**Background**

Pipeline inspectors, grid crews and mountain rescue teams lose radio contact in valleys and behind ridges. They need an electric fixed-wing drone with a pusher propeller that holds a radio relay aloft and sometimes carries a second instrument. Crews bring it by van, launch it from a cradle and catch it in a net. There is no runway.

**Goals**

- Carry the relay radio (1.2 kg, 120 × 170 × 60 mm) and its upright aerial, 120 mm tall, with a clear view all round.
- Carry 3 kg of further payload, up to 90 × 210 × 130 mm, changed in the field. It is held by four M4 screws on 70 × 180 mm.
- Fly for at least 90 minutes with the relay working and no further payload.
- Stall below 17 m/s fully loaded, for the net's sake.
- Withstand 5 g in a pull-up and on launch.
- Keep the controls alive if the main battery fails. The crew must be able to disable the motor by hand with the controls live.

**Constraints**

- Span up to 8.5 m; take-off mass up to 35 kg, loaded.
- No piece longer than 3 m in the van.
- Battery supply of 44 V nominal, to suit the crews' chargers; up to 2,900 W at that voltage.
- The launch cradle has four side pins for sockets of 15 mm bore, in two pairs 383 mm apart fore and aft.
- Air from -20 to 40 °C, skins up to 70 °C in the sun, and rain.
- 30 aircraft a year. This is a middle-priced product: tooling must stay modest, but flying weight is worth paying for.
- The maker has a general light-engineering shop with machining, sheet work, plastics forming, woodworking and printing, and the usual suppliers of castings, mouldings, profiles, composites, electronics and coatings.

# The design

**1. What the brief fixes**

I set 25 kg as the design mass without the further payload. Adding up the groups gives about 28.9 kg, so the budget is overrun. With 3 kg of payload it is 31.9 kg.

- Wing area: at the 35 kg limit, 17 m/s and a lift coefficient of 1.2, the wing needs 2 × 343 / (1.225 × 17² × 1.2) = 1.6 m². I choose 1.8 m².
- Pull-up: 31.9 kg × 5 g = 1,565 N of lift.
- Tail: I take 100 N on each panel at full deflection.

**2. Twin booms round the propeller**

The aerial takes the nose and the propeller the tail, so the tail surfaces need a way past a 714 mm disc. A single boom would have to stand over 357 mm from the shaft, on a pylon. Two booms at 1,190 mm each side pass the disc freely and hang their weight out on the wing, which relieves its root. Two sloping panels meet at an apex and serve for pitch and yaw with two moving surfaces; separate fins and a tailplane would need more panels and joints.

The pod reaches 1,745 mm ahead of the wing's leading edge, because the second battery and the radio must balance the booms and the tail.

**3. Wing joints where the van wants them**

The span is 7.3 m. A joint on the centre line would leave halves of 3.65 m, too long for the van, and would sit at the highest bending moment. I joint the wing at 1,260 mm each side. The centre wing is then 2.58 m long over its dowels, or 2.92 m with the joiner bars left in.

**4. Spars that also hold the tail level**

The tail twists the centre wing through the booms. A 30 mm square tube with a 2.4 mm wall would twist about 2.8 times as far as a 60 × 30 mm box of the same wall, so the centre spar is that box, in carbon.

- Centre spar: I take 625 N on each wing at 1,650 mm: 550 N without the further payload, and 75 N for it. At the wing block that gives 625 × 1,615 / 3,930 = 257 MPa.
- Joiner bar, 20 mm square 7075: about 460 N of lift beyond the joint, 1.07 m out, makes 490 N m. The solid section of 1,293 mm³ sees 379 MPa, against a yield of about 500. The outer wing's own weight takes some of this off.
- Inner spar, 25 mm square: at the joiner bolt's hole it would see about 360 MPa if it carried the whole moment there.
- Outer spar, 20 mm square: about 225 N of lift beyond the inner spar's end, 0.63 m out, over 423 mm³ gives 335 MPa.
- Boom tube, 40 × 1.5 mm: 100 N × 1,600 mm over 1,399 mm³ at its bolt holes gives 114 MPa.

Each boom joiner is one piece of 7075, closed round the box, with a stub inside the tube. A clamped joint could slip in pitch.

**5. Light skins without lay-up**

Laminated skins would be lighter and stiffer, but each needs a lay-up and a cure, and the wings alone have 12 skins: 360 a year. I form 0.5 mm ASA over simple tools and back it with routed polyurethane foam. Solid cores would weigh an estimated 5.6 kg; windows between 9 mm ribs bring that to about 1.7 kg. Carbon tubes carry the loads.

**6. Plastic that grows on carbon that does not**

ASA grows by about 0.085 mm per metre and kelvin.

- A boom's shell grows by 1.32 × 50 × 0.085 = 5.6 mm at 70 °C. It is fixed to the tube at the last former only, and slides over the boom's nose.
- An aileron grows by about 4.8 mm. A fork at its root holds it endwise; the other two brackets stand 5.5 mm clear of their ribs.

**7. Motor ahead of the propeller**

The pod narrows to 82 mm at its end, so the motor stands further forward on a conical mount. A jaw coupling drives a separate shaft in two 6001 bearings, which keeps thrust off the motor.

- A 65 KV motor gives 9.55 / 65 = 0.147 N m per ampere: 6 N m at 41 A rated, 9.5 at 65 A.
- Standing at full throttle, the propeller should take 7.2 N m at 44 V and 9 on a full pack. That is for launch and climb only.
- The coupling bears 12.5 N m.

Air enters under the pod, passes the controller and the motor inside the mount, and leaves under the cowl.

**8. Control surfaces**

At 29 m/s the air pressure is 515 Pa, and I take hinge-moment coefficients of 0.3 and 0.4.

- Aileron: 0.051 m² × 0.044 m × 515 × 0.3 = 0.35 N m. Its servo holds 0.5 and peaks at 1 N m, and drives the hinge shaft directly inside the wing.
- Ruddervator: 0.105 m² × 0.095 m × 515 × 0.4 = 2.1 N m at 25°. The servo holds 1 N m. Its 10 mm arm on a 17 mm horn makes 1.7 N m at mid-travel, and 2.1 and 2.5 at the two ends. The weaker end has no margin at the rated torque; the servo's peak is twice that. A stronger servo, or less throw at speed, must be settled before release.

**9. Power, wiring and safety**

The main pack is 44 V, 20 Ah. A 5 Ah pack in the nose feeds the same power board through its own fuse and diode, so either keeps the controls alive. A plug on the pod's side breaks only the motor's feed. Servo leads run behind the main spar and through the booms, with keyed plugs at the wing and tail joints. A fold of slack lets the tail come out before it is unplugged.

**10. Making**

- Formed ASA: wing, tail and flap skins, pod skins, radome, boom shells and joining strips. Seams lie where each shell can leave its tool.
- Filament-printed ASA: wing-root saddle, cowls, battery door and radome lip, which have bosses, flanges or laps.
- Nylon powder: hinge brackets, flap roots, fairings, caps, tail fittings and motor mount.
- Laser-cut birch plywood: frames, trays, ribs and formers.
- Machined aluminium: joiners, wing blocks, propeller hub and bearing housing. The propeller shaft is stainless steel.
- Routed maple: five blades, matched by weight.
- Bought: carbon tubes, motor, coupling, servos, packs, radios, bearings and fasteners.

**11. Assembly and service**

1. Bond frames, longerons, bearers and launch tubes, with the loaded trays; add chine strips and pod top.
2. Fit the power unit and upper cowl.
3. Build the centre wing on its spar and bolt it to the bearers with four M6.
4. Strap in the battery; bond on the belly and fit the hatch.
5. Fit booms, tail and outer wings.
6. Close the door and lower cowl; fit the balanced propeller and the radome.

The battery door has four screws. The lower cowl drops off for the motor, and the upper one slides aft once the propeller is off.

**12. Check against the brief**

- Span: met, 7.3 m.
- Mass: not shown yet. The estimate is 31.9 kg loaded, against 35, and the changes below will add to it; all pieces are to be weighed.
- Van length: met, 2.92 m at worst.
- Stall: 15.4 m/s loaded by calculation, 16.1 in air of 40 °C; to be tested.
- Endurance: with an estimated 427 W for cruise and 40 W for the relay, 880 Wh × 0.8 / 467 W = 1.5 hours; no margin beyond the reserve, and nothing for the climb, the controls or a cold pack. A larger pack or less cruise power has to be worked out, then tested.
- 5 g pull-up: to be tested. The joiner bar, the inner spar's bolt hole, the outer spar and the wing blocks' bond to the spar have the least margin and need a proof load of 5 g. A broken wing could fall on people, so a test wing that never flies must also bear 7.5 g without breaking, the usual factor of 1.5. The joiner bars are solid for that, at 0.3 kg more for the pair. With pockets to lighten them they would see 1.5 × 490 N m / 1,062 mm³ = 692 MPa, against a breaking strength of about 570; solid, they see 1.5 × 490 N m / 1,293 mm³ = 568 MPa. This sum leaves out the relief from the outer wing's own weight; whether that is reserve enough, the test must show.
- 5 g launch: not met yet. Each launch tube takes 1,565 / 2 = 783 N when loaded; 700 N would leave out the further payload. The tubes hold: half of that at a tube's end, 81 mm out from the bearer's middle, makes 32 N m, and over 503 mm³ 63 MPa, against a yield of about 240. Each tube's bonds to the two bearers, 612 mm² together, see 1.3 MPa in shear and about 4 MPa of pull at their edge, and the epoxy bears several times that. But the frames bend as they pass the pod's share from the bearers to the longerons. They have to be worked out for 783 N and strengthened where they fall short, and the launch then tested.
- Relay and payload: both fit; the payload has 100 mm between the longerons and, from tray to hatch, 152 mm in the middle and about 140 mm at its sides. The relay's metal case stands 60 mm high behind the aerial and hides its lower half, so the clear view all round is not met. The aerial must stand 60 mm higher. Its top would then lie about 20 mm under the radome's crown, but the radome slides on from the front, and its rear end is about 40 mm too low to pass over the aerial. Another way to fit the radome, or other places for radio and aerial, has to be worked out, and the view tested.
- Supply: met at 44 V. Full throttle draws 50 A, or 2,200 W, and the power board's 5 A fuse limits the rest to about 220 W: 2,420 W of the 2,900.
- Cradle: met, two cross tubes of 15 mm bore, 383 mm apart.
- Backup and motor cut-off: met. The nose pack's 220 Wh last two hours even at the 82 W that the servo and avionics rails can give, and the plug leaves them live.
- Heat, cold and rain: to be tested. A gutter and foam seal guard the seam above the power board.
- Net: the brief gives no stopping load. The crews must be asked for it, and the nose and wing joints worked out.
- Cost: not costed; pieces and tooling must be priced before release.

Two weaknesses stay open. Skins may dimple between the foam ribs in a hard pull-up, or in the sun, as the carbon keeps them from growing; thicker skins or closer ribs have to be worked out. The wing's twist also moves the neutral point forward with speed: by estimate it lies only 20 mm behind the centre of gravity at 29 m/s, so that is the speed limit until flight tests, and the autopilot must be set to hold it. A small error in balance would use up those 20 mm, so the centre of gravity must be measured before the first flight, and the tests must work up to 29 m/s from well below. A stiffer outer wing or more weight forward must first widen that margin.

The model that follows has neither the higher aerial nor any strengthening of the frames for the launch yet, nor the other changes called for above. All must be settled before it is released.

design.py (build123d, millimetres) builds the pieces and their assembly, and ends with product, the parts list, where each made piece names the folder of its shop programs. Its other words: bodies: what moves as one, the first standing still; joins: how the copies of a body hold; joints: a tree, each at 0 in the pose drawn; loops: pins that close a linkage; cables: drawn only; order: each copy with the way it comes from, and how far; show: about six seconds of the product at work; stands: false if it is held, hung or bolted down; yearly: how many are made in a year; spec: the ratings, loads, sizes and flows of such a product; drives: what moves each axis; tools: tool points with their payload; balances: it walks, flies, swims or balances. Part 1 of 4:

FILE: design.py
"""Twin-boom, long-endurance drone with a five-bladed pusher propeller.

x runs along the span (the left wing at +x), y aft from the wing's leading edge, z up from the wing's chord plane.
"""

import math
from functools import cache

from build123d import *


# ---- General
LIFT = 310  # the two lowest blade tips are the lowest point
BOND = 0.09  # half a bond line: each half stops this far short of its parting
GLUE = 0.15  # bond line between a skin and what it lies on
PLAY = 0.2  # on the diameter of a bonded seat
SKIN = 0.5
FLAP_SKIN, BOOM_SKIN = 1, 1  # these have no core
STRIP, STRIP_LAP = 0.8, 10  # joining strips, bonded across the inside of the shells' long seams: thickness, lap each side
NOSE_STRIP = 0.5  # the same inside the leading edges
CORE_END, CORE_R = 0.92, 5.5
CORE_RIB, CORE_PITCH = 9, 62  # windows lighten the cores, and leave ribs of this width at about this pitch
CORE_BAR, CORE_WALL = 7, 3  # what the windows leave along a core's front and rear edge, and beside its spar
SEAT = SKIN + GLUE  # ribs and cores lie this far under the outer surface
RIB = 3  # birch plywood
FRAME = 6  # birch plywood
SHELL = 1.5  # wall of the printed fairings
SLOT_GAP = 0.7  # between a fairing and the skin that enters it
FOIL_STEPS = 16
TRIM_R = 1.5  # inside corners of the routed skins
CLEAR = {3: 3.4, 4: 4.5, 5: 5.5, 6: 6.6}  # clearance holes, ISO 273 medium
INSERT = {3: (4, 4), 4: (5, 6), 5: (6, 8)}  # heat-set inserts: hole, length
CSK_D, CSK_H = 6.72, 1.86  # head of an ISO 10642 M3

# ---- Wing
WING_FOIL = (0.14, 0.02)  # NACA 2414: thickness, camber
ROOT_CHORD, TIP_CHORD = 290, 160
STUB_X, JOINT_X, SPLICE_X, TIP_X = 195, 1260, 2290, 3528  # ends of the centre, inner and outer skins
TIP_CAP = [(TIP_X, 0, 0, 0, TIP_CHORD), (3560, -3, 11, 5, 158), (3592, -14, 26, 26, 150), (3623, -34, 38, 64, 134), (3650, -61, 45, 122, 100)]  # x, z, droop, leading edge, chord
TIP_SPIGOT = 12
SPAR_Y, SPAR_Z = 75, 4
CENTRE_SPAR, INNER_SPAR, OUTER_SPAR = (30, 25.2), (25, 20.2), (20, 18)  # telescoping carbon tubes: outside, bore
BOX_W = 60  # the centre spar is a torsion box of this width, since it ties the booms to the pod; the outer wings enter along its front web
BOX_Y = (SPAR_Y - CENTRE_SPAR[0] / 2, SPAR_Y - CENTRE_SPAR[0] / 2 + BOX_W)
BOX_MID = sum(BOX_Y) / 2
BORE_R, SPAR_R, BOX_R = 1.6, 2.6, 4  # corners of the tubes' bores, of the square tubes' seats, and of the box's seats
OUTER_SPAR_X, SPAR_WINDOW = (2150, 3240), 2950  # from the last outward the spar nearly fills the wing, and is bonded to the skins through a window in the core
REAR_Y, REAR_Z, REAR_SPAR = 165, 5, (10, 8.1)  # round carbon tube
DOWEL = (8, 60)  # ISO 2338
CONDUIT_Y, CONDUIT_D = 132, 10  # the servo leads' way behind the main spar
CONDUIT, CONDUIT_SLOT = (CONDUIT_D - PLAY, 9), (-28, -9)  # its thin tube; where the tail's lead leaves it, from the boom's axis
CENTRE_RIBS = [STUB_X + 1.6, JOINT_X - 1.6]
INNER_RIB = JOINT_X + 1.6
RIB_HOLES = [(38, 18), (195, 12)]  # they lighten the ribs: y, diameter
RIB_END = 0.94  # of the chord
BAR, BAR_HALF, BAR_BOLT = 20, 200, 160  # wing joiner: square, length and M5 bolt each side of the joint
BAR_CHAMFER, BAR_CORNER = 1, 1.5  # the ends' lead-in; the long edges clear the bores' corners
SPAR_HOLE = 11  # in the lower skin, round the joiner bolt's head

# ---- Flaps
AILERON_AT, AILERON_X = 0.77, 2372  # hinge in parts of the chord, inboard end
AILERON_LENGTH = 1154
RUDDER_AT, RUDDER_U = 0.70, (40, 1149)  # hinge in parts of the chord, ends along it from the boom's axis
SHROUD, FLAP_GAP = 5, 2  # the fixed skin ends this far ahead of the hinge, and beside the flap
WEB_V = 13  # hinge to the web that closes the fixed part
HINGE_D, HINGE_LEAD, HINGE_SEAT = 6, 0.5, 6.1  # hinge shafts, their lead-in, and their seats in the flaps
PIN_D, PIN_WALL, PIN_CHAMFER, PIN_SLOT, HUB_PIN, ROOT_PIN = 2, 0.4, 0.45, 0.24, 10, 16  # spring pins ISO 8752; lengths in coupler and horn, and in a flap's root
ROOT_PINS, PUNCH_D = (6, 18), 2.5  # from the flap's inboard end; the skins' holes over them
FLAP_ROOT = 24  # the block through which a shaft turns its flap
FORK_CHEEK, FORK_PLAY = 4, 0.5  # that block forks round the first bracket: its outer cheek, and the play on each side and behind the eye
FLAP_GROWTH = 5  # room for a plastic flap to grow or shrink along the carbon-sparred wing or tail
EYE_D, EYE_W, EYE_BORE, ROOT_BORE = 9.4, 6, 6.1, 6.03  # both bores are reamed; the closer one takes the pushrod's force
FORK_W = EYE_W + 2 * FORK_PLAY
ROOT_LENGTH = FLAP_ROOT + FORK_W + FORK_CHEEK
STEM, TONGUE, FOOT = 5, 4, 14  # hinge bracket: stem height, tongue height, foot length
NOTCH_W, NOTCH_V = 9, 1.5  # for the stem, in the flap's nose
AILERON_RANGE, RUDDER_RANGE = 20, 25

# ---- Aileron servo in its bay; u runs along the hinge, v aft, w up
THIN_SERVO = (35.5, 30, 10)
THIN_SERVO_U, THIN_SERVO_V = -19, 5  # its output face, its rear edge
LUG_V, LUG_T, LUG_U = -30, 1.6, (-48, -26)
SPLINE_D, SPLINE_H = 5.9, 4  # 25 teeth
COUPLER, COUPLER_PIN = (10, 14), 9.5  # diameter, length; its cross pin, from the servo's face
SERVO_SLIDE = 4.5  # room to draw the servo out of its coupler
BAY_U, BAY_V = (-60, -3.5), (-37, 8)  # the cover
SPLICE_W, BAY_FRONT = 12, CONDUIT_Y - CONDUIT_D / 2 - 2

# ---- Booms
BOOM_X = 1190
BOOM = [(102, 4), (110, 15), (124, 23), (140, 26.5), (190, 28.5), (300, 40.5), (440, 54.5), (620, 59), (900, 61), (1100, 60), (1300, 56.5),
        (1500, 51.5), (1712, 44), (1860, 38), (2010, 30.5), (2110, 23), (2155, 16), (2183, 8.5), (2193, 2)]  # y, radius
BOOM_SEAMS = (400, 1712, 2010)
BOOM_LAP, BOOM_LAND = 8, 21  # the shells lap over the noses, whose end is cylindrical for this length, and slide there as they warm and cool
BOOM_GROWTH, FORMER_PLAY = 7, 0.4  # room between the noses and the first former; play in the bores of the formers that slide on the tube
BOOM_SHELL_Y = (BOOM_SEAMS[0] - BOOM_LAP, BOOM_SEAMS[1] - BOND)
BOOM_FORMERS = [BOOM_SEAMS[0] + BOOM_GROWTH + FRAME / 2, 840, 1280, BOOM_SEAMS[1] - 4]
BOOM_TUBE, BOOM_TUBE_Y = (40, 37), (262, 1775)  # carbon
JOINER_W, JOINER_Y, JOINER_Z = 18, 52, (-13.2, 21.7)  # the boom joiner's blade in the wing: width, front end, lower and upper edge
JOINER_RAMP, JOINER_WINDOW = (125, 200, 240), (178, 248, 24, 5.5)  # where its lower edge falls away, and where both flare to the collar; its window: ends, height, corner
COLLAR_D, COLLAR_Y = 48, (252, BOOM_TUBE_Y[0])  # the boom tube's shoulder
STUB_D, STUB_END, STUB_BORE, STUB_LEAD = BOOM_TUBE[1] - 0.1, 362, (31, 266), 1  # the stub in the boom tube; its bore, and where that begins
BOOM_BOLTS, BOLT_HOLE, BOLT_WAY = (300, 342), 5.1, 12.5  # two M5, threaded to the head, lock the tube on it; their holes in the tube, and in the lower nose for a socket
BOOM_WAY = (16, 240)  # the tail lead's bore from window to stub: diameter, front end
BOOM_NOTCH = {1: [(30, ROOT_CHORD + 6), (12, 160)], -1: [(30, ROOT_CHORD + 6), (12, BOX_Y[1] + 1)]}  # for the joiner, in the upper and the lower skin: half width, y

# ---- Tail; s runs up the panel from the boom's axis
TAIL_FOIL = (0.085, 0)
TAIL_SLOPE, TAIL_S = 24.5, (21, 1150)
TAIL_LE, TAIL_TE = (1720, 1890), (2110, 2130)  # at the boom's axis, at the apex cap
TAIL_SPAR_AT, TAIL_SPAR, TAIL_SPAR_START = 0.30, (14, 12.1), 6  # carbon
TAIL_SOCKET = (28, 60)  # for that spar in the tail fitting: diameter, end
TAIL_RIBS = [TAIL_SOCKET[1] + 4, TAIL_S[1] - 1.6]
APEX_FLAT, APEX_R = 112, 60  # half width of the cap's level top, radius of its bends
APEX_TUBE, APEX_REACH, APEX_RIBS = (12, 1.5), 100, (-80, 0, 80)  # aluminium joiner
SPIGOT_Y, SPIGOT_BORE, FITTING_END = 1714, 30, 1858  # the tail fitting in the boom tube
CROSS_POST, TIP_LIP = 10, 4  # round each cross bolt, so that it clamps solid nylon; the boom tip's lip under the fairings
SPINE_S, SPINE_H, SPINE_Y, ROOT_RIB_S = (12, 20.5), 26, (1790, BOOM_SEAMS[2] - TIP_LIP), 30
ROOT_RIB_Y, CROSS_BOLTS, FAIRING_SCREWS, FAIRING_PAD, FAIRING_HEAD = 1745, (1741, 1761), (1792, 1818), 24, 39.5
MINI_SERVO = (35.5, 15, 23, 9.5)  # long, wide, below and above the ears' underside
MINI_AXIS, MINI_EARS, MINI_HOLES, EAR_T = 8, 50, 43.5, 2
EAR_U, ARM_U, ROD_L = 6, -9.5, 75  # along the hinge: servo ears, faces of arm and horn; from the servo's axis to the hinge
ARM_R, HORN_R = 10, 17  # the servo turns nearly twice as far as the ruddervator
HORN = (12, 8, 8)  # hub diameter, eye diameter, thickness
HINGE_U = {"aileron": (THIN_SERVO_U + SPLINE_H + 0.5, AILERON_LENGTH), "ruddervator": (ARM_U, RUDDER_U[1])}  # ends of the hinge shafts
PIN_U = {"aileron": THIN_SERVO_U + COUPLER_PIN, "ruddervator": ARM_U + HORN[2] / 2}  # the pins of coupler and horn
BALL_D, BALL_W, ROD_END_L = 7.94, 6, 21  # rod end M3

# ---- Pod: y, half width, chine, top, bottom, how sharp the chine is
POD = [(-1745, 0, -177, -177, -177, 0.5), (-1700, 43, -174, -99, -195, 0.5), (-1600, 96, -165, -22, -217, 0.5), (-1450, 131, -141, 46, -228, 0.5),
       (-1300, 143, -116, 77, -230, 0.5), (-1150, 148, -98, 74, -230, 0.55), (-1000, 148, -86, 47, -230, 0.7), (-860, 144, -78, 15, -230, 0.9),
       (-730, 138, -71, 6, -230, 1), (-400, 134, -51, 21, -230, 1), (-45, 134, -29, 30, -230, 1), (190, 133, -25, 34, -228, 0.9),
       (335, 123, -22, 32, -198, 0.6), (500, 84, -20, 27, -126, 0.3), (600, 54, -20, 23, -79, 0.05), (665, 41, -20, 21, -61, 0)]
NOSE_Y, RADOME_Y, SADDLE_Y, FIREWALL_Y, POD_END = POD[0][0], POD[8][0], POD[10][0], POD[12][0], POD[15][0]
RAKE = math.degrees(math.atan2(POD[10][2] - POD[8][2], SADDLE_Y - RADOME_Y))  # of the straight part of the chine
POD_SKIN, RADOME_TIP = 1.6, 1.4
BLEND_STEPS, BLEND_RINGS, BLEND_FULL = 32, 20, 0.8  # the wing root blend: points on each side of the wing's section, rings from wing to pod, and how full its fillet is
BLEND_RIM = [(-32, FIREWALL_Y, 0), (-22, 150, 0), (-5, -28, 0), (0, SADDLE_Y, 0), (5, SADDLE_Y - 1, 0.35), (12, SADDLE_Y - 2, 1), (20, 130, 1), (27, FIREWALL_Y, 1), (30, FIREWALL_Y, 0.4),
             (32, FIREWALL_Y, 0.02)]  # where it runs out on the pod: point of the wing's section (0 its nose, negative below), y, and place from chine (0) to crown (1)
SADDLE_GAP, BLEND_HOLLOW = 0.3, 0.96  # round the saddle, which comes off with the wing; its stubs are hollow to this part of the chord
FLANGE, FLANGE_Y, FLANGE_FOOT = 3.6, (-28, 325), -30  # where the saddle's halves meet, and stand on the main spar: thickness, ends, lowest edge
REAR_WAY = 13  # the rear spar passes freely through the saddle
GUTTER, SEAL = (13, 3.6, 5.1), (8, 3)  # lap under the saddle's front seam: reach each way, depth of its floor and of its back; its foam strip, uncrushed
COAMING = (3, 13)  # rib under the gutter and round the hatch, for the skins' free edges: thick, deep
LIP, LIP_WALL, RADOME_SCREWS = 16, 2.4, [(1, 3), (-1, 2), (-1, 6)]  # screws: above or below the chine, and which point of the section
RADOME_STRIP_Y = (-980, -LIP - 2)  # the ends of its joining strips, from the seam
FRAMES = {"Front bulkhead": -690, "Middle frame": -385, "Wing frame": -72, "Firewall": FIREWALL_Y}
FRAME_RIM = 20
LONGERON, LONGERON_X, LONGERON_Z, LONGERON_Y = (15, 13), 57.5, -145, -1430  # square carbon tube
TRAY_W, TRAY_Z = 150, LONGERON_Z + LONGERON[0] / 2 + RIB  # plywood trays and their top face
SHELF_W, SHELF_Z, SHELF_BAR = 100, -76, 14  # the payload hangs under the middle tray: its width and underside, the frames' bars that carry it
PAYLOAD_Y, PAYLOAD_NUTS, PAYLOAD_SOCKET = (FRAMES["Front bulkhead"] + FRAMES["Middle frame"]) / 2, (70, 180), (28, -415)  # four M4 on this pattern
TEE_NUT = (5.5, 5.5, 15, 1)
HATCH, HATCH_GAP, HATCH_LIP, HATCH_SCREW = (130, 260, 20), 0.5, (10, 7, 2), 122  # payload hatch in the belly: wide, long, corner; its lip: under belly, under hatch, thick
BEARER_TOP, BEARER_Y = -16, (FRAMES["Middle frame"] - FRAME / 2, FIREWALL_Y + 2)  # two lengths of the inner spar's tube hang the pod under the wing
BEARER_Z, BEARER_BUSH = BEARER_TOP - INNER_SPAR[0] / 2, (10, 7)  # bushes keep the wing bolts from crushing them
LAUNCH_TUBE, LAUNCH_HOLE = (18, 1.5, 232), 16  # two cross tubes under the bearers take the launch cradle's four pins: square, wall, length; their holes in the skin
LAUNCH_Y = (FRAMES["Wing frame"] + (FRAME + LAUNCH_TUBE[0]) / 2, FIREWALL_Y - (FRAME + LAUNCH_TUBE[0]) / 2)
LAUNCH_Z = BEARER_TOP - INNER_SPAR[0] - LAUNCH_TUBE[0] / 2
BLOCK_X, BLOCK_T, BLOCK_Y, WING_BOLTS = 35, 12, (14, 178), (25, 145)  # wing blocks, four M6 on 70 x 120
DOOR_SCREWS, DOOR_POST = [(x, y) for y in (-15, 196) for x in (-30, 30)], 70  # the battery door hangs on four posts
DOOR_SEAM = 180  # the door is printed in two lengths, which lap here
HOOP, HOOPS = 12, {"Front door hoop": 10, "Rear door hoop": 270, "Cowl hoop": 360}  # their depth and y
INLET = ((20, 30), (165, 80), 28)  # flush ram inlet under the pod: y and width of its start and of its throat, depth there
VENT, OUTLET_Y = (46, 80), 585  # the cooling air's outlet, under the pod
TAIL_RING_Y, TAIL_RING_PLAY = 640, 0.7  # it steadies the cowl's end on the bearing housing

# ---- Power unit, on the propeller's axis
PROP_Y, PROP_Z, PROP_R, BLADES, PITCH = 705, -20, 357, 5, 500
BLADE = [(44, 18, 14), (54, 23, 12.5), (66, 32, 10.7), (85, 45, 9), (115, 58, 8), (150, 66, 7.2), (190, 66, 6.4), (230, 61, 5.6), (270, 51, 4.6), (305, 37, 3.7), (332, 23, 2.8), (348, 11, 2.2), (PROP_R, 4, 1.8)]  # radius, chord, thickness
BLADE_CAMBER, BLADE_EDGE, BLADE_PIVOT, BLADE_BLEND = 0.03, 1, 0.4, 80  # trailing edge; where the sections are stacked; the root has become an aerofoil at this radius
TANG, TANG_R, BLADE_BOLT_R, BLADE_BOLT_HOLE = (14, 18), 14, 29, 4.2  # blade root: wide, deep
HUB_D, HUB_T, POCKET_R = 74, 14, 3.2  # the halves seat on each other, and the blades' roots are bedded in epoxy between them
BALANCE_SCREW = (5, 8)  # one between each two blades; the propeller is balanced by changing their lengths
SPINNER = [(667, 41.5), (685, 42.7), (PROP_Y, 43), (730, 40.5), (755, 32), (773, 19.5), (784, 5)]  # y, radius
SPINNER_WALL, SPINNER_POST = 2, (14, 8)
PLATE_Y, PLATE_T = 546, 4  # motor plate
MOTOR_D, MOTOR_L, MOTOR_BASE, MOTOR_PCD, MOTOR_BOSS, MOTOR_SHAFT = 63, 100, 14, 46, (32, 3), (10, 22)  # outrunner 63100
COUPLING_D, COUPLING_HUB, COUPLING_GAP, SPIDER_T, SPIDER_RING, COUPLING_SCREW = 30, 16, 13, 10, (10.5, 14), (4, 6, 7)  # jaw coupling, size 14; set screws: thread, length, from a hub's back
HOUSING = (36, 110, 58, 6)  # tube diameter and length, flange diameter and thickness
HOUSING_PILOT, HOUSING_BORE, HOUSING_WEB, KEY_HOLE = 36, 21, 5, 5  # the web ahead of the bearings; the hole to the coupling's set screw
BEARING = (12, 28, 8)  # 6001-2RS
BEARING_SPAN, BEARING_END = 34, 5  # between the two, behind the rear one
CIRCLIP = (1.2, 29.4, 1.3)  # DIN 472 28 x 1.2: thickness, groove
SHAFT_COLLAR = 17  # between coupling and front bearing
SHAFT_THREAD, SHAFT_TAIL, SHAFT_RELIEF, SHAFT_TAP = 10, 17, (8.4, 2), 10  # M10 x 1; depth of the M4 for the spinner
INNER_SLEEVE, OUTER_SLEEVE, SLEEVE_EDGE = (16, 12.1), (27.9, 24), 0.3
MOTOR_KEY, HUB_KEY = (3, 14, 1.8), (4, 16, 2.5)  # DIN 6885 A: square, length, depth in the shaft
MOUNT_FOOT, MOUNT_HEAD, MOUNT_WALL = (140, 138, -52, 20), (108, 74, PROP_Z, 32), 2.5  # conical mount: wide, high, middle, corner
MOUNT_FLANGES, MOUNT_VENT = (12, 9), (510, 46, 32)  # the air leaves beside the motor's base: y, long, high
LEAD_X, LEAD_WAY, LEAD_GUIDE = 43, (8, 16), (466, 6)  # the motor's leads beside it: their way through flange and guides; y and length of the guides
MOUNT_BOLTS = [(x, z) for z in (-108, -8) for x in (-52, 52)]
PLATE_SCREWS = [(x, PROP_Z + z) for z in (-16, 16) for x in (-40, 40)]
COWL_SCREWS = [(420, -146), (522, -100)]  # y, and z of the mount's legs
COWL_BOSS, COWL_BOSSES = (10, 13), [(96, -6), (-96, -6)]  # in the upper cowl, for two screws through the firewall: wide, long; x, z

# ---- Equipment
BATTERY, BATTERY_Y, BATTERY_PLUG, STRAP, STRAP_Y = (130, 175, 78), 98, 36, (20, 1.2), (55, 140)
STOP_H, STOP_TENON, STOP_X, STOP_GAP = 12, 16, 55, 0.3  # before and behind the battery: height, tenons and their x, room for the pack
TRAY_WINDOW = (88, 160)  # under the battery, for cooling air and the wing bolts' key
BOARD, BOARD_Y, BOARD_HOLES, STANDOFF = (184, 68, 1.6), -32, (138, 58), 8
UNITS = {"Autopilot": ((44, 82, 18), (-28, -760)), "Data radio": ((36, 60, 14), (28, -760)), "Relay radio": ((120, 170, 60), (0, -950)),
         "Satellite receiver": ((46, 46, 16), (-30, -1215)), "Airspeed sensor": ((22, 30, 12), (30, -1215)), "Relay aerial": ((40, 40, 6), (0, -1110)),
         "Data aerial": ((18, 18, 6), (45, -828)), "Avionics battery": ((76, 136, 48), (0, -1340)),
         "Motor controller": ((44, 62, 22), (0, 288)), "Fuse holder": ((26, 36, 14), (40, 266))}  # case, and its place on a tray
EAR, EAR_PLATE = 6, 2  # a unit's two screws stand this far before and behind its case
AERIALS = {"Relay aerial": (22, 120), "Data aerial": (10, 105)}  # upright, and radiating all round: diameter, height
ARMING, ARMING_Y, ARMING_Z, ARMING_TAB = (22, 11, 18), 224, -118, (18, 4, 8)  # loop-key plug, proud of the pod's right side; its tab: long, thick, the lanyard's hole
PITOT, PITOT_AT = (2, 4, 30), (8, NOSE_Y + 2, -172)  # flush in the radome's tip: bore, outside, length; its mouth
PITOT_PAD = (6, 18)  # its ends, behind the tip
STATIC, STATIC_Y, STATIC_POINT = (1.5, 4, 14, 10, 0.5), -620, 2  # a static port in each side of the belly: bore, nipple and its length, flange and its thickness; which point of the section
PLUG = (9.8, 12)  # keyed three-pole connectors
SOCKETS = {"left ruddervator": (52, 24), "left aileron": (36, 24), "battery": (11, 25), "motor controller": (-14, 24), "right aileron": (-36, 24), "right ruddervator": (-52, 24),
           "autopilot": (-20, -27), "relay radio": (20, -27), "payload": (50, -27), "avionics battery": (-56, -27)}  # on the power board

# ---- Standard parts
CAP_HEAD = {3: (5.5, 3, 2.5), 4: (7, 4, 3), 5: (8.5, 5, 4), 6: (10, 6, 5)}  # ISO 4762: diameter, height, key
BUTTON_HEAD = {3: (5.7, 1.65, 2), 5: (9.5, 2.75, 3)}  # ISO 7380
HEX_HEAD = {5: (8, 3.5)}  # ISO 4017: across flats, height
PAN_HEAD = (2.9, 5.5, 2.4)  # tapping screw: shank, diameter, height
NUT = {3: (5.5, 2.4)}  # ISO 4032: across flats, height
LOCK_NUT = {3: (5.5, 4), 4: (7, 5), 10: (16, 11.4)}  # ISO 10511
WASHER = {3: (3.2, 7, 0.5), 5: (5.3, 15, 1), 6: (6.4, 18, 1.6), 10: (10.5, 20, 2)}  # ISO 7093 on plywood and carbon, ISO 7089 on hub and links
INNER_RING = 17.1  # of the 6001
CARBON = 0.00155  # grams a cubic millimetre

MIN = (Align.CENTER, Align.CENTER, Align.MIN)
MAX = (Align.CENTER, Align.CENTER, Align.MAX)
ALONG_Y = Plane((0, 0, 0), x_dir=(1, 0, 0), z_dir=(0, 1, 0))  # own z points aft, own y down
FAR = 5000


# ======== Shapes that several pieces share

def between(a, b, t):
    return a + (b - a) * t


def faired(xs, ys, x):
    """The value at x on a smooth curve through the points that never overshoots them."""
    rates = [(ys[k + 1] - ys[k]) / (xs[k + 1] - xs[k]) for k in range(len(xs) - 1)]
    slopes = [rates[0], *(2 * p * q / (p + q) if p * q > 0 else 0 for p, q in zip(rates, rates[1:])), rates[-1]]
    if not xs[0] < x < xs[-1]:
        k = 0 if x <= xs[0] else -1
        return ys[k] + slopes[k] * (x - xs[k])
    k = max(i for i in range(len(rates)) if xs[i] <= x)
    h = xs[k + 1] - xs[k]
    t = (x - xs[k]) / h
    return (1 + 2 * t) * (1 - t) ** 2 * ys[k] + t * (1 - t) ** 2 * h * slopes[k] + t * t * (3 - 2 * t) * ys[k + 1] + t * t * (t - 1) * h * slopes[k + 1]


def outline(*runs):
    """A face bounded by runs of points: one point is a corner, three an arc, more a spline; straight lines join the runs."""
    runs = [[Vector(p) for p in run] for run in runs]
    edges = []
    for run, following in zip(runs, runs[1:] + runs[:1]):
        if len(run) == 3:
            edges.append(Edge.make_three_point_arc(*run))
        elif len(run) > 3:
            edges.append(Edge.make_spline(run, parameters=list(range(len(run)))))
        if (following[0] - run[-1]).length > 1e-6:
            edges.append(Edge.make_line(run[-1], following[0]))
    return Face(Wire(edges))


def lofted(faces, ruled=False):
    return Solid.make_loft([f.outer_wire() for f in faces], ruled)


def slab(x=(-FAR, FAR), y=(-FAR, FAR), z=(-FAR, FAR)):
    x, y, z = sorted(x), sorted(y), sorted(z)
    return Solid.make_box(x[1] - x[0], y[1] - y[0], z[1] - z[0], Plane((x[0], y[0], z[0])))


def rod(d, a, b):
    a, b = Vector(a), Vector(b)
    return Solid.make_cylinder(d / 2, (b - a).length, Plane(a, z_dir=b - a))


def pointing(at, way):
    """The place of a screw or pin whose own z points that way."""
    return Plane(at, z_dir=way).location


def opposite(place, flipped):
    """The mirror place across the centre plane, for a piece that is symmetric along its own axis `flipped`."""
    p, across = Plane(place), lambda v: Vector(-v.X, v.Y, v.Z)
    return Plane(across(p.origin), across(p.x_dir) * (-1 if flipped == "x" else 1), across(p.z_dir) * (-1 if flipped == "z" else 1)).location


def pair(place, flipped):
    return [place, opposite(place, flipped)]


def mirrored(left):
    with BuildPart() as right:
        mirror(left, Plane.YZ)
    return right.part


# ---- Aerofoils

def ordinate(s, chord, foil, side):
    """Height of a NACA four-digit section at the part s of its chord, with room for two skins at the trailing edge."""
    thick, camber = foil
    half = 5 * thick * (0.2969 * math.sqrt(s) - 0.126 * s - 0.3516 * s ** 2 + 0.2843 * s ** 3 - 0.1036 * s ** 4)
    mean = camber * (1 - ((s - 0.4) / (0.4 if s < 0.4 else 0.6)) ** 2)
    return chord * (mean + side * half) + side * (BOND + (SKIN + 0.1) * s)


def foil_side(le, chord, foil, side, inset=0.0, steps=FOIL_STEPS, end=1.0):
    """Points (y, z) from nose to trailing edge, or to the part `end` of the chord, inset under the upper (1) or lower (-1) surface."""
    points = [(le + inset, side * BOND)]
    for k in range(1, steps + 1):
        s = (k / steps) ** 2 - (1 - end) * (k / steps) ** 16
        z = ordinate(s, chord, foil, side)
        slope = math.atan((ordinate(s + 1e-6, chord, foil, side) - z) / (1e-6 * chord))
        points.append((le + s * chord + side * inset * math.sin(slope) * (k < steps), z - side * inset * math.cos(slope)))
    return points


def foil_ring(le, chord, foil, inset=0.0, short=0):
    """Points round the whole section, from the upper trailing edge; short leaves out so many at that end."""
    upper, lower = (foil_side(le, chord, foil, side, inset)[1:FOIL_STEPS + 1 - short] for side in (1, -1))
    return [*upper[::-1], (le + inset, 0), *lower]


def at_x(x, points):
    return [(x, y, z) for y, z in points]


def wing(x):
    """Leading edge, chord and section of the wing at x."""
    return 0, between(ROOT_CHORD, TIP_CHORD, max(x - JOINT_X, 0) / (TIP_X - JOINT_X)), WING_FOIL


def tail(s):
    le, te = (between(*edge, s / TAIL_S[1]) for edge in (TAIL_LE, TAIL_TE))
    return le, te - le, TAIL_FOIL


def panel_point(panel, x, part):
    """The point on a panel's mean line at that part of the chord."""
    le, chord, foil = panel(x)
    return Vector(x, le + part * chord, (ordinate(part, chord, foil, 1) + ordinate(part, chord, foil, -1)) / 2)


def panel_height(panel, x, y, side):
    le, chord, foil = panel(x)
    return ordinate(min(max((y - le) / chord, 0), 1), chord, foil, side)


def panel_body(panel, x0, x1, inset=0.0, short=0):
    return lofted([outline(at_x(x, foil_ring(*panel(x), inset, short))) for x in (x0, x1)], True)


def panel_skin(panel, x0, x1, side):
    return [outline(at_x(x, foil_side(*panel(x), side)), at_x(x, foil_side(*panel(x), side, SKIN))[::-1]) for x in (between(x0, x1, k / 5) for k in range(6))]


def hinge_plane(panel, part, x):
    """x along the hinge line, y toward the trailing edge."""
    origin = panel_point(panel, x, part)
    along = (panel_point(panel, x + 100, part) - origin).normalized()
    return Plane(origin, along, along.cross(panel_point(panel, x, 1) - origin))


AILERON = hinge_plane(wing, AILERON_AT, AILERON_X)
RUDDER = hinge_plane(tail, RUDDER_AT, 0)
FLAPS = {"aileron": (wing, AILERON_AT, AILERON, (0, AILERON_LENGTH - FLAP_GROWTH)), "ruddervator": (tail, RUDDER_AT, RUDDER, (RUDDER_U[0], RUDDER_U[1] - FLAP_GROWTH))}
TAIL_PLACES = [Plane((side * BOOM_X, 0, 0), (-side * math.cos(math.radians(TAIL_SLOPE)), 0, math.sin(math.radians(TAIL_SLOPE))),
                     (-math.sin(math.radians(TAIL_SLOPE)), 0, -side * math.cos(math.radians(TAIL_SLOPE)))).location for side in (1, -1)]
TAIL_SPAR_LINE = Axis(panel_point(tail, 0, TAIL_SPAR_AT), panel_point(tail, 100, TAIL_SPAR_AT) - panel_point(tail, 0, TAIL_SPAR_AT))


def ahead_of_hinge(flap, x, by):
    panel, part, *_ = FLAPS[flap]
    return panel_point(panel, x, part).Y - by


def flap_side(flap, u, side, inset=0.0):
    """A flap's half section at u: the arc of its nose, and its trailing edge."""
    panel, part, plane, _ = FLAPS[flap]
    x = plane.from_local_coords((u, 0, 0)).X
    _, chord, foil = panel(x)
    r = (ordinate(part, chord, foil, 1) - ordinate(part, chord, foil, -1)) / 2 - BOND
    length, land = (1 - part) * chord, FLAP_SKIN + 0.1
    tangent = math.atan2(land, length) + math.acos(r / math.hypot(length, land))
    nose = [(-(r - inset) * math.cos(a), side * (BOND + (r - inset) * math.sin(a))) for a in (0, (math.pi - tangent) / 2, math.pi - tangent)]
    return nose, [(length, side * (BOND + land - inset / math.sin(tangent)))]


def flap_ribs(flap):
    u0, u1 = FLAPS[flap][3]
    return [(u0 + u1) / 2, u1 - RIB / 2]


def flap_hinges(flap):
    """The first bracket stands in the root block's fork, and alone holds the flap endwise; the others stand clear of its ribs."""
    (middle, end), beside = flap_ribs(flap), (RIB + FORK_W) / 2 + FLAP_GROWTH
    return [FLAPS[flap][3][0] + FLAP_ROOT + FORK_W / 2, middle + beside, end - beside]


def root_pins(flap):
    return [FLAPS[flap][3][0] + u for u in ROOT_PINS]


def flap_section(flap, u):
    """What fills a flap's skins at u, up to where they close in."""
    halves = []
    for side in (1, -1):
        nose, (edge,) = flap_side(flap, u, side, FLAP_SKIN + GLUE)
        halves.append((nose, [[between(a, b, 0.75) for a, b in zip(nose[-1], edge)]]))
    return outline(*halves[0], halves[1][1], halves[1][0][::-1])


# ---- Boom

def boom_radius(y):
    return faired(*zip(*BOOM), y)


def boom_line(y0, y1, inset=0.0):
    stations = [between(y0, y1, k / 32) for k in range(33)]
    return [(boom_radius(y) - inset * math.hypot(1, (boom_radius(y + 0.1) - boom_radius(y)) / 0.1), y) for y in stations]


def boom_body(y0, y1, inset=0.0):
    return Solid.make_loft([Wire.make_circle(r, Plane((0, y, 0), (-1, 0, 0), (0, 1, 0))) for r, y in boom_line(y0, y1, inset)])


# ---- Pod

def pod_row(y):
    """Half width, chine, top, bottom and sharpness at y; faired over the root of the distance, which rounds the nose."""
    steps = [math.sqrt(row[0] - NOSE_Y) for row in POD]
    row = [faired(steps, [r[k] for r in POD], math.sqrt(max(y - NOSE_Y, 0))) for k in range(1, 6)]
    if RADOME_Y <= y <= SADDLE_Y:
        row[1] = POD[8][2] + (y - RADOME_Y) * math.tan(math.radians(RAKE))
    return row


def pod_point(y, t, side, inset=0.0, closed=False):
    """t runs from the chine (0) to the top or bottom (1); closed keeps both halves of an inset section equally wide."""
    row, ahead = pod_row(y), pod_row(y + 0.05)
    rate = [(b - a) / 0.05 for a, b in zip(row, ahead)]
    sharp = {1: row[4], -1: 0.6 * row[4]}
    lean = {s: 0.2 * sharp[s] * row[0] / ((0.552 + 0.07 * sharp[s]) * abs(row[2 if s > 0 else 3] - row[1])) for s in (1, -1)}
    width = row[0] - inset * max(math.hypot(1, lean[s], rate[0] + s * lean[s] * rate[1]) for s in ((1, -1) if closed else (side,)))
    k, end = sharp[side], 2 if side > 0 else 3
    crown = row[end] - side * inset * math.hypot(1, rate[end])
    across = (1 - t) ** 3 + 3 * t * (1 - t) ** 2 * (1 - 0.2 * k) + 3 * t * t * (1 - t) * (0.552 - 0.17 * k)
    up = 3 * t * (1 - t) ** 2 * (0.552 + 0.07 * k) + 3 * t * t * (1 - t) + t ** 3
    return Vector(width * across, y, between(row[1] + side * BOND * (not closed), crown, up))


def pod_quarter(y, side, inset=0.0, rake=0.0, closed=False):
    """Nine points from the left chine to the centre line, in a plane through the chine at y whose top leans forward by rake."""
    points, lean, chine = [], math.tan(math.radians(rake)), pod_row(y)[1]
    for k in range(9):
        p = pod_point(y, k / 8, side, inset, closed)
        for _ in range(3 if rake else 0):
            p = pod_point(y - (p.Z - chine) * lean, k / 8, side, inset, closed)
        points.append(Vector(p.X, y - (p.Z - chine) * lean, p.Z))
    return points


def pod_arch(y, side, inset=0.0, rake=0.0, closed=False):
    quarter = pod_quarter(y, side, inset, rake, closed)
    return quarter + [Vector(-p.X, p.Y, p.Z) for p in quarter[-2::-1]]


def pod_stations(y0, y1, rake0, rake1, count=8):
    return [(between(y0, y1, k / count), between(rake0, rake1, k / count)) for k in range(count + 1)]


def pod_shell(stations, side, wall):
    return [outline(pod_arch(y, side, 0, rake), pod_arch(y, side, wall, rake)[::-1]) for y, rake in stations]


def pod_section(y, inset, rake=0.0):
    return outline(pod_arch(y, 1, inset, rake, True), pod_arch(y, -1, inset, rake, True)[::-1])


def radome_stations(inside=False):
    """From the blunted tip to just past the seam; those of the inside stand one wall further back."""
    length = RADOME_Y - NOSE_Y
    roots = [between(0.8, math.sqrt(length), k / 44) for k in range(46)]
    return [(NOSE_Y + u * u + RADOME_TIP * inside, RAKE * (u * u / length) ** 2) for u in roots]


def radome_side(y, rake, inset):
    """The left half of a nose section, from the top over the chine to the keel."""
    upper, lower = ([Vector(p.X if inset else max(p.X, BOND), p.Y, p.Z) for p in pod_quarter(y, side, inset, rake, True)] for side in (1, -1))
    return upper[::-1], lower


def radome_room(reach, flare=0.0):
    """The inside of that half, run on past the centre plane by reach, and widening there by flare."""
    sections = []
    for y, rake in radome_stations(True):
        upper, lower = radome_side(y, rake, between(RADOME_TIP, POD_SKIN, min((y - NOSE_Y) / 100, 1)))
        wider = (upper[0] - lower[-1]).normalized() * flare
        sections.append(outline(upper, lower, [lower[-1] - Vector(reach, 0, 0) - wider], [upper[0] - Vector(reach, 0, 0) + wider]))
    dome = Pos(0, NOSE_Y + RADOME_TIP + 0.9 - 150, POD[0][2] + 4) * Solid.make_sphere(150)
    return POD_FRAME.inverse() * lofted(sections).cut(dome)


POD_FRAME = Pos(0, RADOME_Y, POD[8][2]) * Rot(RAKE, 0, 0)  # the formed pod skins are drawn along the straight chine
MIDDLE = pod_stations(RADOME_Y + BOND, SADDLE_Y - BOND, RAKE, RAKE)
CENTRE = pod_stations(SADDLE_Y + BOND, FIREWALL_Y - BOND, RAKE, 0)
COWL = pod_stations(FIREWALL_Y + BOND, POD_END, 0, 0)


def pod_width(y, z, inset=0.0):
    """Half the width of the pod's lower part at y, z."""
    points = pod_quarter(y, -1, inset)[::-1]
    return faired([p.Z for p in points], [p.X for p in points], z)


def static_ports():
    """On their bed of glue on the belly's outer face, with z outward."""
    here, behind = (pod_quarter(STATIC_Y + step, -1, 0, RAKE) for step in (0, 1))
    k = STATIC_POINT
    return pair(pointing(here[k], (here[k + 1] - here[k - 1]).cross(behind[k] - here[k])) * Pos(0, 0, PLAY), "y")


HATCH_MID = (POD_FRAME.inverse() * Pos(0, PAYLOAD_Y, POD[9][4])).position.Y


def hatch_plan(grow):
    """The payload hatch, grown all round, as a prism along the belly's draw."""
    wide, long, corner = HATCH
    face = Face.make_rect(wide + 2 * grow, long + 2 * grow)
    return Solid.extrude(Pos(0, HATCH_MID, -60) * face.fillet_2d(corner + grow, face.vertices()), (0, 0, -200))


HATCH_SCREWS = [pointing((0, PAYLOAD_Y + side * HATCH_SCREW, POD[9][4]), (0, 0, -1)) for side in (-1, 1)]


def radome_screws():
    """Where the radome's screws meet its outer face, with z outward."""
    places = []
    for side, k in RADOME_SCREWS:
        here, behind = (pod_quarter(RADOME_Y - LIP / 2 + step, side, 0, RAKE, True) for step in (0, 1))
        normal = (behind[k] - here[k]).cross(here[k + 1] - here[k - 1]) * side
        places += pair(pointing(here[k], normal), "y")
    return places


# ======== Formed skins

def boom_notch(edge):
    """Plan of a notch for the boom joiner."""
    return [(BOOM_X - x, y) for x, y in edge] + [(BOOM_X + x, y) for x, y in edge[::-1]]


def flap_notch(flap, x1):
    """Plan of the room for a flap, which runs out at the skin's outer end x1."""
    panel, _, plane, (u0, _) = FLAPS[flap]
    rear = (panel_point(panel, plane.origin.X, 1) - plane.origin).length + 6
    back, corner = (plane.from_local_coords((u0 - FLAP_GAP, v, 0)) for v in (rear, -SHROUD))
    return [(back.X, back.Y), (corner.X, ahead_of_hinge(flap, corner.X, SHROUD)), (x1 + 6, ahead_of_hinge(flap, x1 + 6, SHROUD)), (x1 + 6, back.Y + 30)]


def bay_window(gap):
    corners = [(BAY_U[0] - gap, BAY_V[0] - gap), (BAY_U[1] + gap, BAY_V[0] - gap), (BAY_U[1] + gap, BAY_V[1] + gap), (BAY_U[0] - gap, BAY_V[1] + gap)]
    return [tuple(AILERON.from_local_coords((u, v, 0)))[:2] for u, v in corners]


def hinge_notches(flap):
    halves = [NOTCH_W / 2 + room for room in (0, FLAP_GROWTH, FLAP_GROWTH)]
    return [[(u - half, -WEB_V - 4), (u - half, -NOTCH_V), (u + half, -NOTCH_V), (u + half, -WEB_V - 4)] for u, half in zip(flap_hinges(flap), halves)]


def routed(plans, radius=TRIM_R):
    """Upright prisms on these plans, with the cutter's radius in their corners."""
    faces = [outline(*([(x, y, -60)] for x, y in plan)) for plan in plans]
    return [Solid.extrude(face.fillet_2d(radius, face.vertices()), (0, 0, 120)) for face in faces]


SKIN_SPANS = {"centre": (STUB_X + BOND, JOINT_X - BOND), "inner": (JOINT_X + BOND, SPLICE_X - BOND), "outer": (SPLICE_X + BOND, TIP_X - BOND), "tail": (TAIL_S[0], TAIL_S[1] - BOND)}


def skin_cuts(section, side):
    """Plans of the notches and windows in a wing skin, and the middles of its round holes."""
    plans = {"centre": [boom_notch(BOOM_NOTCH[side])], "inner": [], "outer": [flap_notch("aileron", TIP_X)] + [bay_window(0.5)] * (side < 0)}[section]
    holes = {"centre": [(JOINT_X - BAR_BOLT, SPAR_Y)], "inner": [(JOINT_X + BAR_BOLT, SPAR_Y)], "outer": []}[section]
    return plans, holes * (side < 0)


@cache
def make_wing_skin(section, side, hand=1):
    """Upper (side 1) or lower skin of the left (hand 1) or right wing."""
    if hand < 0:
        return mirrored(make_wing_skin(section, side, 1))
    plans, holes = skin_cuts(section, side)
    with BuildPart() as skin:
        loft(panel_skin(wing, *SKIN_SPANS[section], side))
        for cut in routed(plans):
            add(cut, mode=Mode.SUBTRACT)
        for hole in holes:
            with Locations(hole):
                Hole(SPAR_HOLE / 2)
    return skin.part


@cache
def make_tail_skin(side):
    """The upper skin of one tail panel is the lower skin of the other."""
    with BuildPart() as skin:
        loft(panel_skin(tail, *SKIN_SPANS["tail"], side))
        add(routed([flap_notch("ruddervator", TAIL_S[1])]), mode=Mode.SUBTRACT)
    return skin.part


@cache
def make_flap_skin(flap, side):
    sections = []
    for u in FLAPS[flap][3]:
        (nose, edge), (inner_nose, inner_edge) = flap_side(flap, u, side), flap_side(flap, u, side, FLAP_SKIN)
        sections.append(outline(at_x(u, nose), at_x(u, edge), at_x(u, inner_edge), at_x(u, inner_nose)[::-1]))
    with BuildPart() as skin:
        loft(sections, ruled=True)
        add(routed(hinge_notches(flap)), mode=Mode.SUBTRACT)
        with Locations(*[(u, 0) for u in root_pins(flap)]):
            Hole(PUNCH_D / 2)
    return skin.part


def make_boom_shell():
    y0, y1 = BOOM_SHELL_Y
    arch = lambda r, y: [(math.sqrt(r * r - BOND ** 2), y, BOND), (0, y, r), (-math.sqrt(r * r - BOND ** 2), y, BOND)]
    with BuildPart() as shell:
        loft([outline(arch(*outer), arch(*inner)[::-1]) for outer, inner in zip(boom_line(y0, y1), boom_line(y0, y1, BOOM_SKIN))])
    return shell.part


@cache
def radome_shell():
    with BuildPart() as radome:
        loft([POD_FRAME.inverse() * outline(*radome_side(y, rake, 0)) for y, rake in radome_stations()])
        add(radome_room(3), mode=Mode.SUBTRACT)
        add(slab(y=(-BOND, FAR)), mode=Mode.SUBTRACT)
        with Locations(*[POD_FRAME.inverse() * place for place in radome_screws()[::2]]):
            Cylinder(CLEAR[3] / 2, 10, mode=Mode.SUBTRACT)
    return radome.part


def make_radome(hand=1):
    """Half of the nose, parted on the centre plane so that the chine can sweep freely."""
    shell = radome_shell()
    if hand < 0:
        return mirrored(shell)
    with BuildPart() as radome:
        add(shell)
        with Locations(POD_FRAME.inverse() * pointing(PITOT_AT, (0, 1, 0))):
            Cylinder((PITOT[1] + PLAY) / 2, 10, mode=Mode.SUBTRACT)  # for the airspeed probe
    return radome.part


def make_pod_skin(side):
    """The white top (1) or the dark belly, between radome and wing."""
    with BuildPart() as skin:
        loft([POD_FRAME.inverse() * face for face in pod_shell(MIDDLE, side, POD_SKIN)])
        if side < 0:
            add(hatch_plan(HATCH_GAP), mode=Mode.SUBTRACT)
            add(POD_FRAME.inverse() * along_x(LAUNCH_HOLE, LAUNCH_Y[0], LAUNCH_Z, -200, 200), mode=Mode.SUBTRACT)
            with Locations(*[POD_FRAME.inverse() * place for place in static_ports()]):
                Cylinder((STATIC[1] + PLAY) / 2, 10, mode=Mode.SUBTRACT)
    return skin.part


# ======== Wing and tail structure

def behind_web(flap, x):
    """In a rib's plane: all that lies behind the front of the hinge web."""
    plane = FLAPS[flap][2]
    spots = [plane.from_local_coords((0, -WEB_V - RIB - 0.1, w)) for w in (-30, 30)]
    fronts = [min((p + plane.x_dir * ((x + step - p.X) / plane.x_dir.X) for step in (-RIB / 2, RIB / 2)), key=lambda q: q.Y) for p in spots]
    return outline(*([(p.Y, p.Z)] for p in fronts), *([(p.Y + 400, p.Z)] for p in fronts[::-1]))


def spar_seat(size):
    square = Face.make_rect(size + PLAY, size + PLAY)
    return square.fillet_2d(SPAR_R, square.vertices())


def spar_way(size, x0, x1):
    return Solid.extrude(Plane.YZ.offset(x0) * Pos(SPAR_Y, SPAR_Z) * spar_seat(size), (x1 - x0, 0, 0))


def box_seat():
    """The centre spar's seat, in its place in a rib's plane."""
    box = Face.make_rect(BOX_W + PLAY, CENTRE_SPAR[0] + PLAY)
    return Pos(BOX_MID, SPAR_Z) * box.fillet_2d(BOX_R, box.vertices())


def box_way(x0, x1):
    return Solid.extrude(Plane.YZ.offset(x0) * box_seat(), (x1 - x0, 0, 0))


def along_x(d, y, z, x0, x1):
    return rod(d, (x0, y, z), (x1, y, z))


def make_wing_rib(x):
    _, chord, foil = wing(x + RIB / 2)
    seat = box_seat() if x < JOINT_X else Pos(SPAR_Y, SPAR_Z) * spar_seat(INNER_SPAR[0])
    with BuildPart() as rib:
        with BuildSketch():
            add(outline(foil_ring(0, chord, foil, SEAT)))
            add(seat, mode=Mode.SUBTRACT)
            Rectangle(2 * RIB_END * chord, chord, mode=Mode.INTERSECT)
            for y, d in RIB_HOLES:
                with Locations((y, panel_point(wing, x, y / chord).Z)):
                    Circle(d / 2, mode=Mode.SUBTRACT)
            with Locations((CONDUIT_Y, SPAR_Z)):
                Circle(CONDUIT_D / 2, mode=Mode.SUBTRACT)
            with Locations((REAR_Y, REAR_Z)):
                Circle((REAR_SPAR[0] + PLAY) / 2, mode=Mode.SUBTRACT)
        extrude(amount=RIB / 2, both=True)
    return rib.part


BESIDE_RIB = RIB / 2 + 0.05
CORE_SPANS = {"centre": (CENTRE_RIBS[0] + BESIDE_RIB, CENTRE_RIBS[1] - BESIDE_RIB), "inner": (INNER_RIB + BESIDE_RIB, SPLICE_X - SPLICE_W / 2 - 0.05),
              "outer": (SPLICE_X + SPLICE_W / 2 + 0.05, TIP_X - TIP_SPIGOT - 0.1), "tail": (TAIL_RIBS[0] + BESIDE_RIB, TAIL_RIBS[1] - BESIDE_RIB)}
PANELS = {"centre": wing, "inner": wing, "outer": wing, "tail": tail}


def plan_face(corners, radius=0):
    face = outline(*([corner] for corner in corners))
    return face.fillet_2d(radius, face.vertices()) if radius else face


def core_edges(section, x):
    """A core reaches from the nose strip to near the trailing edge, or to the hinge web."""
    panel, flap = PANELS[section], {"outer": "aileron", "tail": "ruddervator"}.get(section)
    return panel(x)[0] + STRIP_LAP + 0.5, ahead_of_hinge(flap, x, WEB_V + RIB + 0.6) if flap else panel_point(panel, x, CORE_END).Y


def spar_edges(section, x):
    """Front and rear of the main spar's seat."""
    if section == "centre":
        return BOX_Y[0] - PLAY / 2, BOX_Y[1] + PLAY / 2
    middle, size = (on_tail_spar(x).Y, TAIL_SPAR[0]) if section == "tail" else (SPAR_Y, (INNER_SPAR if section == "inner" else OUTER_SPAR)[0])
    return middle - (size + PLAY) / 2, middle + (size + PLAY) / 2


def core_windows(section):
    """The row of windows ahead of the spar, and the row behind it; past the outer spar's end they are one."""
    x0, x1 = CORE_SPANS[section]
    span = (BOOM_X - BOOM_NOTCH[-1][0][0] if section == "centre" else x1) - x0 - CORE_RIB
    count, rows = round(span / CORE_PITCH), ([], [])
    for k in range(count):
        ends = (x0 + CORE_RIB + k * span / count, x0 + (k + 1) * span / count)
        (front, rear), (ahead, behind) = (zip(*(edges(section, x) for x in ends)) for edges in (core_edges, spar_edges))
        if section == "outer" and ends[0] < AILERON_X + 5 + CORE_RIB:
            rear = (BAY_FRONT, BAY_FRONT)
        bays = [(front, CORE_BAR, ahead, CORE_WALL), (behind, CORE_WALL, rear, CORE_BAR)] if ends[0] < OUTER_SPAR_X[1] + CORE_RIB else [(front, CORE_BAR, rear, CORE_BAR)]
        for row, (first, after, last, before) in zip(rows, bays):
            row.append(plan_face([*((x, y + after) for x, y in zip(ends, first)), *((x, y - before) for x, y in zip(ends[::-1], last[::-1]))], CORE_R))
    return rows

def core_plan(section):
    """A core's outline, seen from above."""
    ends = CORE_SPANS[section]
    plan = plan_face([*((x, core_edges(section, x)[0]) for x in ends), *((x, core_edges(section, x)[1]) for x in ends[::-1])])
    if section == "centre":  # cut out for the boom joiner and the tail's lead
        (wide, behind), (_, ahead), half = *BOOM_NOTCH[-1], (JOINER_W + PLAY) / 2
        return plan.cut(plan_face(boom_notch([(wide, behind), (wide, ahead), (half, ahead), (half, JOINER_Y - CORE_R)]), CORE_R))
    if section == "outer":  # and for the servo's bay
        return plan.cut(plan_face([(x, y) for x, ys in ((JOINT_X, (ROOT_CHORD, BAY_FRONT - 0.1)), (AILERON_X + 5, (BAY_FRONT - 0.1, ROOT_CHORD))) for y in ys], CORE_R))
    return plan


def core_pockets(section, side):
    """What is sunk into a half's flat face for the main spar: x and y of each pocket, and its depth."""
    if section == "tail":
        return []
    (x0, x1), size = CORE_SPANS[section], {"centre": CENTRE_SPAR, "inner": INNER_SPAR, "outer": OUTER_SPAR}[section][0]
    ys, depth, end = spar_edges(section, x0), (size + PLAY) / 2 + side * SPAR_Z, OUTER_SPAR_X[1] + CORE_R
    if section == "outer":
        return [((x0 - CORE_R - 1, end), ys, depth), ((SPAR_WINDOW, end), ys, depth + 5)]
    return [((x0 - CORE_R - 1, x1 + CORE_R + 1), ys, depth)]


def core_grooves(section, side):
    """And for the round tubes: the ends of each one's axis, and its diameter."""
    x0, x1 = CORE_SPANS[section][0] - 2, CORE_SPANS[section][1] + 2
    if section == "tail":
        return [(on_tail_spar(x0), on_tail_spar(x1), TAIL_SPAR[0] + PLAY)]
    tubes = [(CONDUIT_Y, SPAR_Z, CONDUIT_D)] + [(REAR_Y, REAR_Z, REAR_SPAR[0] + PLAY)] * (side > 0)
    return [(Vector(x0, y, z), Vector(x1, y, z), d) for y, z, d in tubes if section != "outer"]


def core_holes(section, side):
    return [] if section == "tail" else skin_cuts(section, side)[1]


@cache
def make_core(section, side, hand=1):
    """Upper (side 1) or lower half of a rigid foam core. The halves close round the spars, rib on rib, and the skins are bonded on them."""
    if hand < 0:
        return mirrored(make_core(section, side, 1))
    panel, (x0, x1) = PANELS[section], CORE_SPANS[section]
    with BuildPart() as core:
        extrude(Pos(0, 0, side * BOND) * core_plan(section).cut(*(window for row in core_windows(section) for window in row)), CENTRE_SPAR[0], (0, 0, side))
        add(panel_body(panel, *(between(x0, x1, t) for t in (-0.001, 1.001)), SEAT, 0 if section in ("centre", "inner") else 1), mode=Mode.INTERSECT)
        for xs, ys, depth in core_pockets(section, side):
            extrude(plan_face([(xs[0], ys[0]), (xs[1], ys[0]), (xs[1], ys[1]), (xs[0], ys[1])], CORE_R), depth, (0, 0, side), mode=Mode.SUBTRACT)
        for a, b, d in core_grooves(section, side):
            with BuildSketch(Plane(a, (0, 0, -side), b - a)):
                SlotCenterPoint((d / 2, 0), (0, 0), d)
            extrude(amount=(b - a).length, mode=Mode.SUBTRACT)
        for hole in core_holes(section, side):
            with Locations(hole):
                Hole(SPAR_HOLE / 2)
    return core.part


def nose_strip_place(section):
    """x along the strip's rear edges, from its root end."""
    panel, (x0, x1) = PANELS[section], CORE_SPANS[section]
    start, end = (Vector(x, panel(x)[0] + STRIP_LAP, 0) for x in (x0 + 0.5, x1 - 2))
    return Plane(start, end - start, (0, 0, 1)).location, (end - start).length


def nose_body(section, inset, run_on):
    """The panel under the strip's outer or inner face, in the strip's coordinates."""
    panel, (x0, x1) = PANELS[section], CORE_SPANS[section]
    rings = [[[between(a, b, t) for a, b in zip(p, q)] for p, q in zip(*(at_x(x, foil_ring(*panel(x), inset, 4)) for x in (x0, x1)))] for t in (-run_on / (x1 - x0), 1 + run_on / (x1 - x0))]
    return nose_strip_place(section)[0].inverse() * lofted([outline(ring) for ring in rings], True)


@cache
def make_nose_strip(section, hand=1):
    """Both skins lap on it at the leading edge."""
    if hand < 0:
        return mirrored(make_nose_strip(section, 1))
    with BuildPart() as strip:
        add(nose_body(section, SEAT, 5))
        add(slab((0, nose_strip_place(section)[1]), (-FAR, 0)), mode=Mode.INTERSECT)
        add(nose_body(section, SEAT + NOSE_STRIP, 5), mode=Mode.SUBTRACT)
    return strip.part


def make_tail_rib(s):
    with BuildPart() as rib:
        with BuildSketch():
            add(outline(foil_ring(*tail(s + RIB / 2), SEAT)))
            add(behind_web("ruddervator", s), mode=Mode.SUBTRACT)
            with Locations((panel_point(tail, s, TAIL_SPAR_AT).Y, 0)):
                SlotOverall(TAIL_SPAR[0] + PLAY + 0.5, TAIL_SPAR[0] + PLAY, mode=Mode.SUBTRACT)  # the spar is swept
            with Locations(*[(panel_point(tail, s, part).Y, 0) for part in (0.14, 0.44, 0.54)]):
                Circle(round(0.018 * tail(s)[1]), mode=Mode.SUBTRACT)
        extrude(amount=RIB / 2, both=True)
    return rib.part


def make_hinge_web(flap):
    """Closes the fixed part ahead of the flap, and carries the hinge brackets."""
    panel, _, plane, (u0, _) = FLAPS[flap]
    u1, corners = HINGE_U[flap][1], []
    for u, side in ((u0 - 1, -1), (u1, -1), (u1, 1), (u0 - 1, 1)):
        p = plane.from_local_coords((u, -WEB_V, 0))
        corners.append((u, panel_height(panel, p.X, p.Y, side) - p.Z - side * SEAT))
    with BuildPart() as web:
        with BuildSketch():
            Polygon(*corners, align=None)
            with Locations(*[(u, 0) for u in flap_hinges(flap)]):
                Rectangle(EYE_W + PLAY, TONGUE + PLAY, mode=Mode.SUBTRACT)
        extrude(amount=RIB / 2, both=True)
    return web.part


def make_flap_rib(flap, k):
    with BuildPart() as rib:
        with BuildSketch():
            add(flap_section(flap, flap_ribs(flap)[k] + RIB / 2))
            Circle(HINGE_SEAT / 2, mode=Mode.SUBTRACT)
        extrude(amount=RIB / 2, both=True)
    return rib.part


def make_flap_root(flap):
    """Pinned to the hinge shaft, and long enough to hand the servo's whole torque on to the skins; its fork takes the first bracket's eye."""
    u0 = FLAPS[flap][3][0]
    with BuildPart() as root:
        loft([Plane.YZ.offset(u) * flap_section(flap, u) for u in (u0, u0 + ROOT_LENGTH)], ruled=True)
        add(slab((u0 + FLAP_ROOT, u0 + FLAP_ROOT + FORK_W), (-FAR, EYE_D / 2 + FORK_PLAY)), mode=Mode.SUBTRACT)
        add(along_x(HINGE_SEAT, 0, 0, u0, u0 + ROOT_LENGTH), mode=Mode.SUBTRACT)
        with Locations(*[(u, 0) for u in root_pins(flap)]):
            Hole(PIN_D / 2)
    return root.part


def shaft_pins(flap):
    """Along the hinge, and the direction, of the pin in coupler or horn and of the two in the flap's root."""
    return [(PIN_U[flap], Vector(0, 0, -1) if flap == "aileron" else Vector(0, 1, 0)), *((u, Vector(0, 0, -1)) for u in root_pins(flap))]


def make_hinge_shaft(flap):
    """It slides in dry, and cross pins carry its torque; with them driven out, the flap comes off."""
    with BuildPart() as shaft:
        add(along_x(HINGE_D, 0, 0, *HINGE_U[flap]))
        chamfer(shaft.edges().filter_by(GeomType.CIRCLE), HINGE_LEAD)
        with Locations(*[pointing((u, 0, 0), across) for u, across in shaft_pins(flap)]):
            Cylinder(PIN_D / 2, 2 * HINGE_D, mode=Mode.SUBTRACT)
    return shaft.part


def make_hinge_bracket():
    face = -WEB_V + 0.1
    with BuildPart() as bracket:
        Cylinder(EYE_D / 2, EYE_W, rotation=(0, 90, 0))
        add(slab((-EYE_W / 2, EYE_W / 2), (face, 0), (-STEM / 2, STEM / 2)))
        add(slab((-FOOT / 2, FOOT / 2), (face, face + 1.4), (-TONGUE, TONGUE)))
        add(slab((-EYE_W / 2, EYE_W / 2), (-WEB_V - RIB, face), (-TONGUE / 2, TONGUE / 2)))
        Cylinder(EYE_BORE / 2, EYE_W, rotation=(0, 90, 0), mode=Mode.SUBTRACT)
        chamfer([e for e in bracket.edges().filter_by(GeomType.CIRCLE) if abs(e.radius - EYE_BORE / 2) < 0.01], 0.3)
    return bracket.part


COVER_W, COVER_HEAD = -THIN_SERVO[2] / 2 - 0.1, -11.6  # the servo cover's inner face, its screws' heads


def countersunk(at, way, depth=60):
    """Room for an M3 countersunk screw whose head ends at that place, with the way to it."""
    profile = [(0, depth), (CSK_D / 2 + 0.2, depth), (CSK_D / 2 + 0.2, 0.2), (CLEAR[3] / 2, (CLEAR[3] - CSK_D) / 2), (CLEAR[3] / 2, -30), (0, -30)]
    return pointing(at, way) * Solid.revolve(outline(*([(r, 0, z)] for r, z in profile)), 360, Axis.Z)


def insert_hole(size, at, way):
    """For a heat-set insert flush at that place, with room for the screw's tip behind it."""
    return rod(INSERT[size][0], at, Vector(at) - Vector(way) * (INSERT[size][1] + 3))
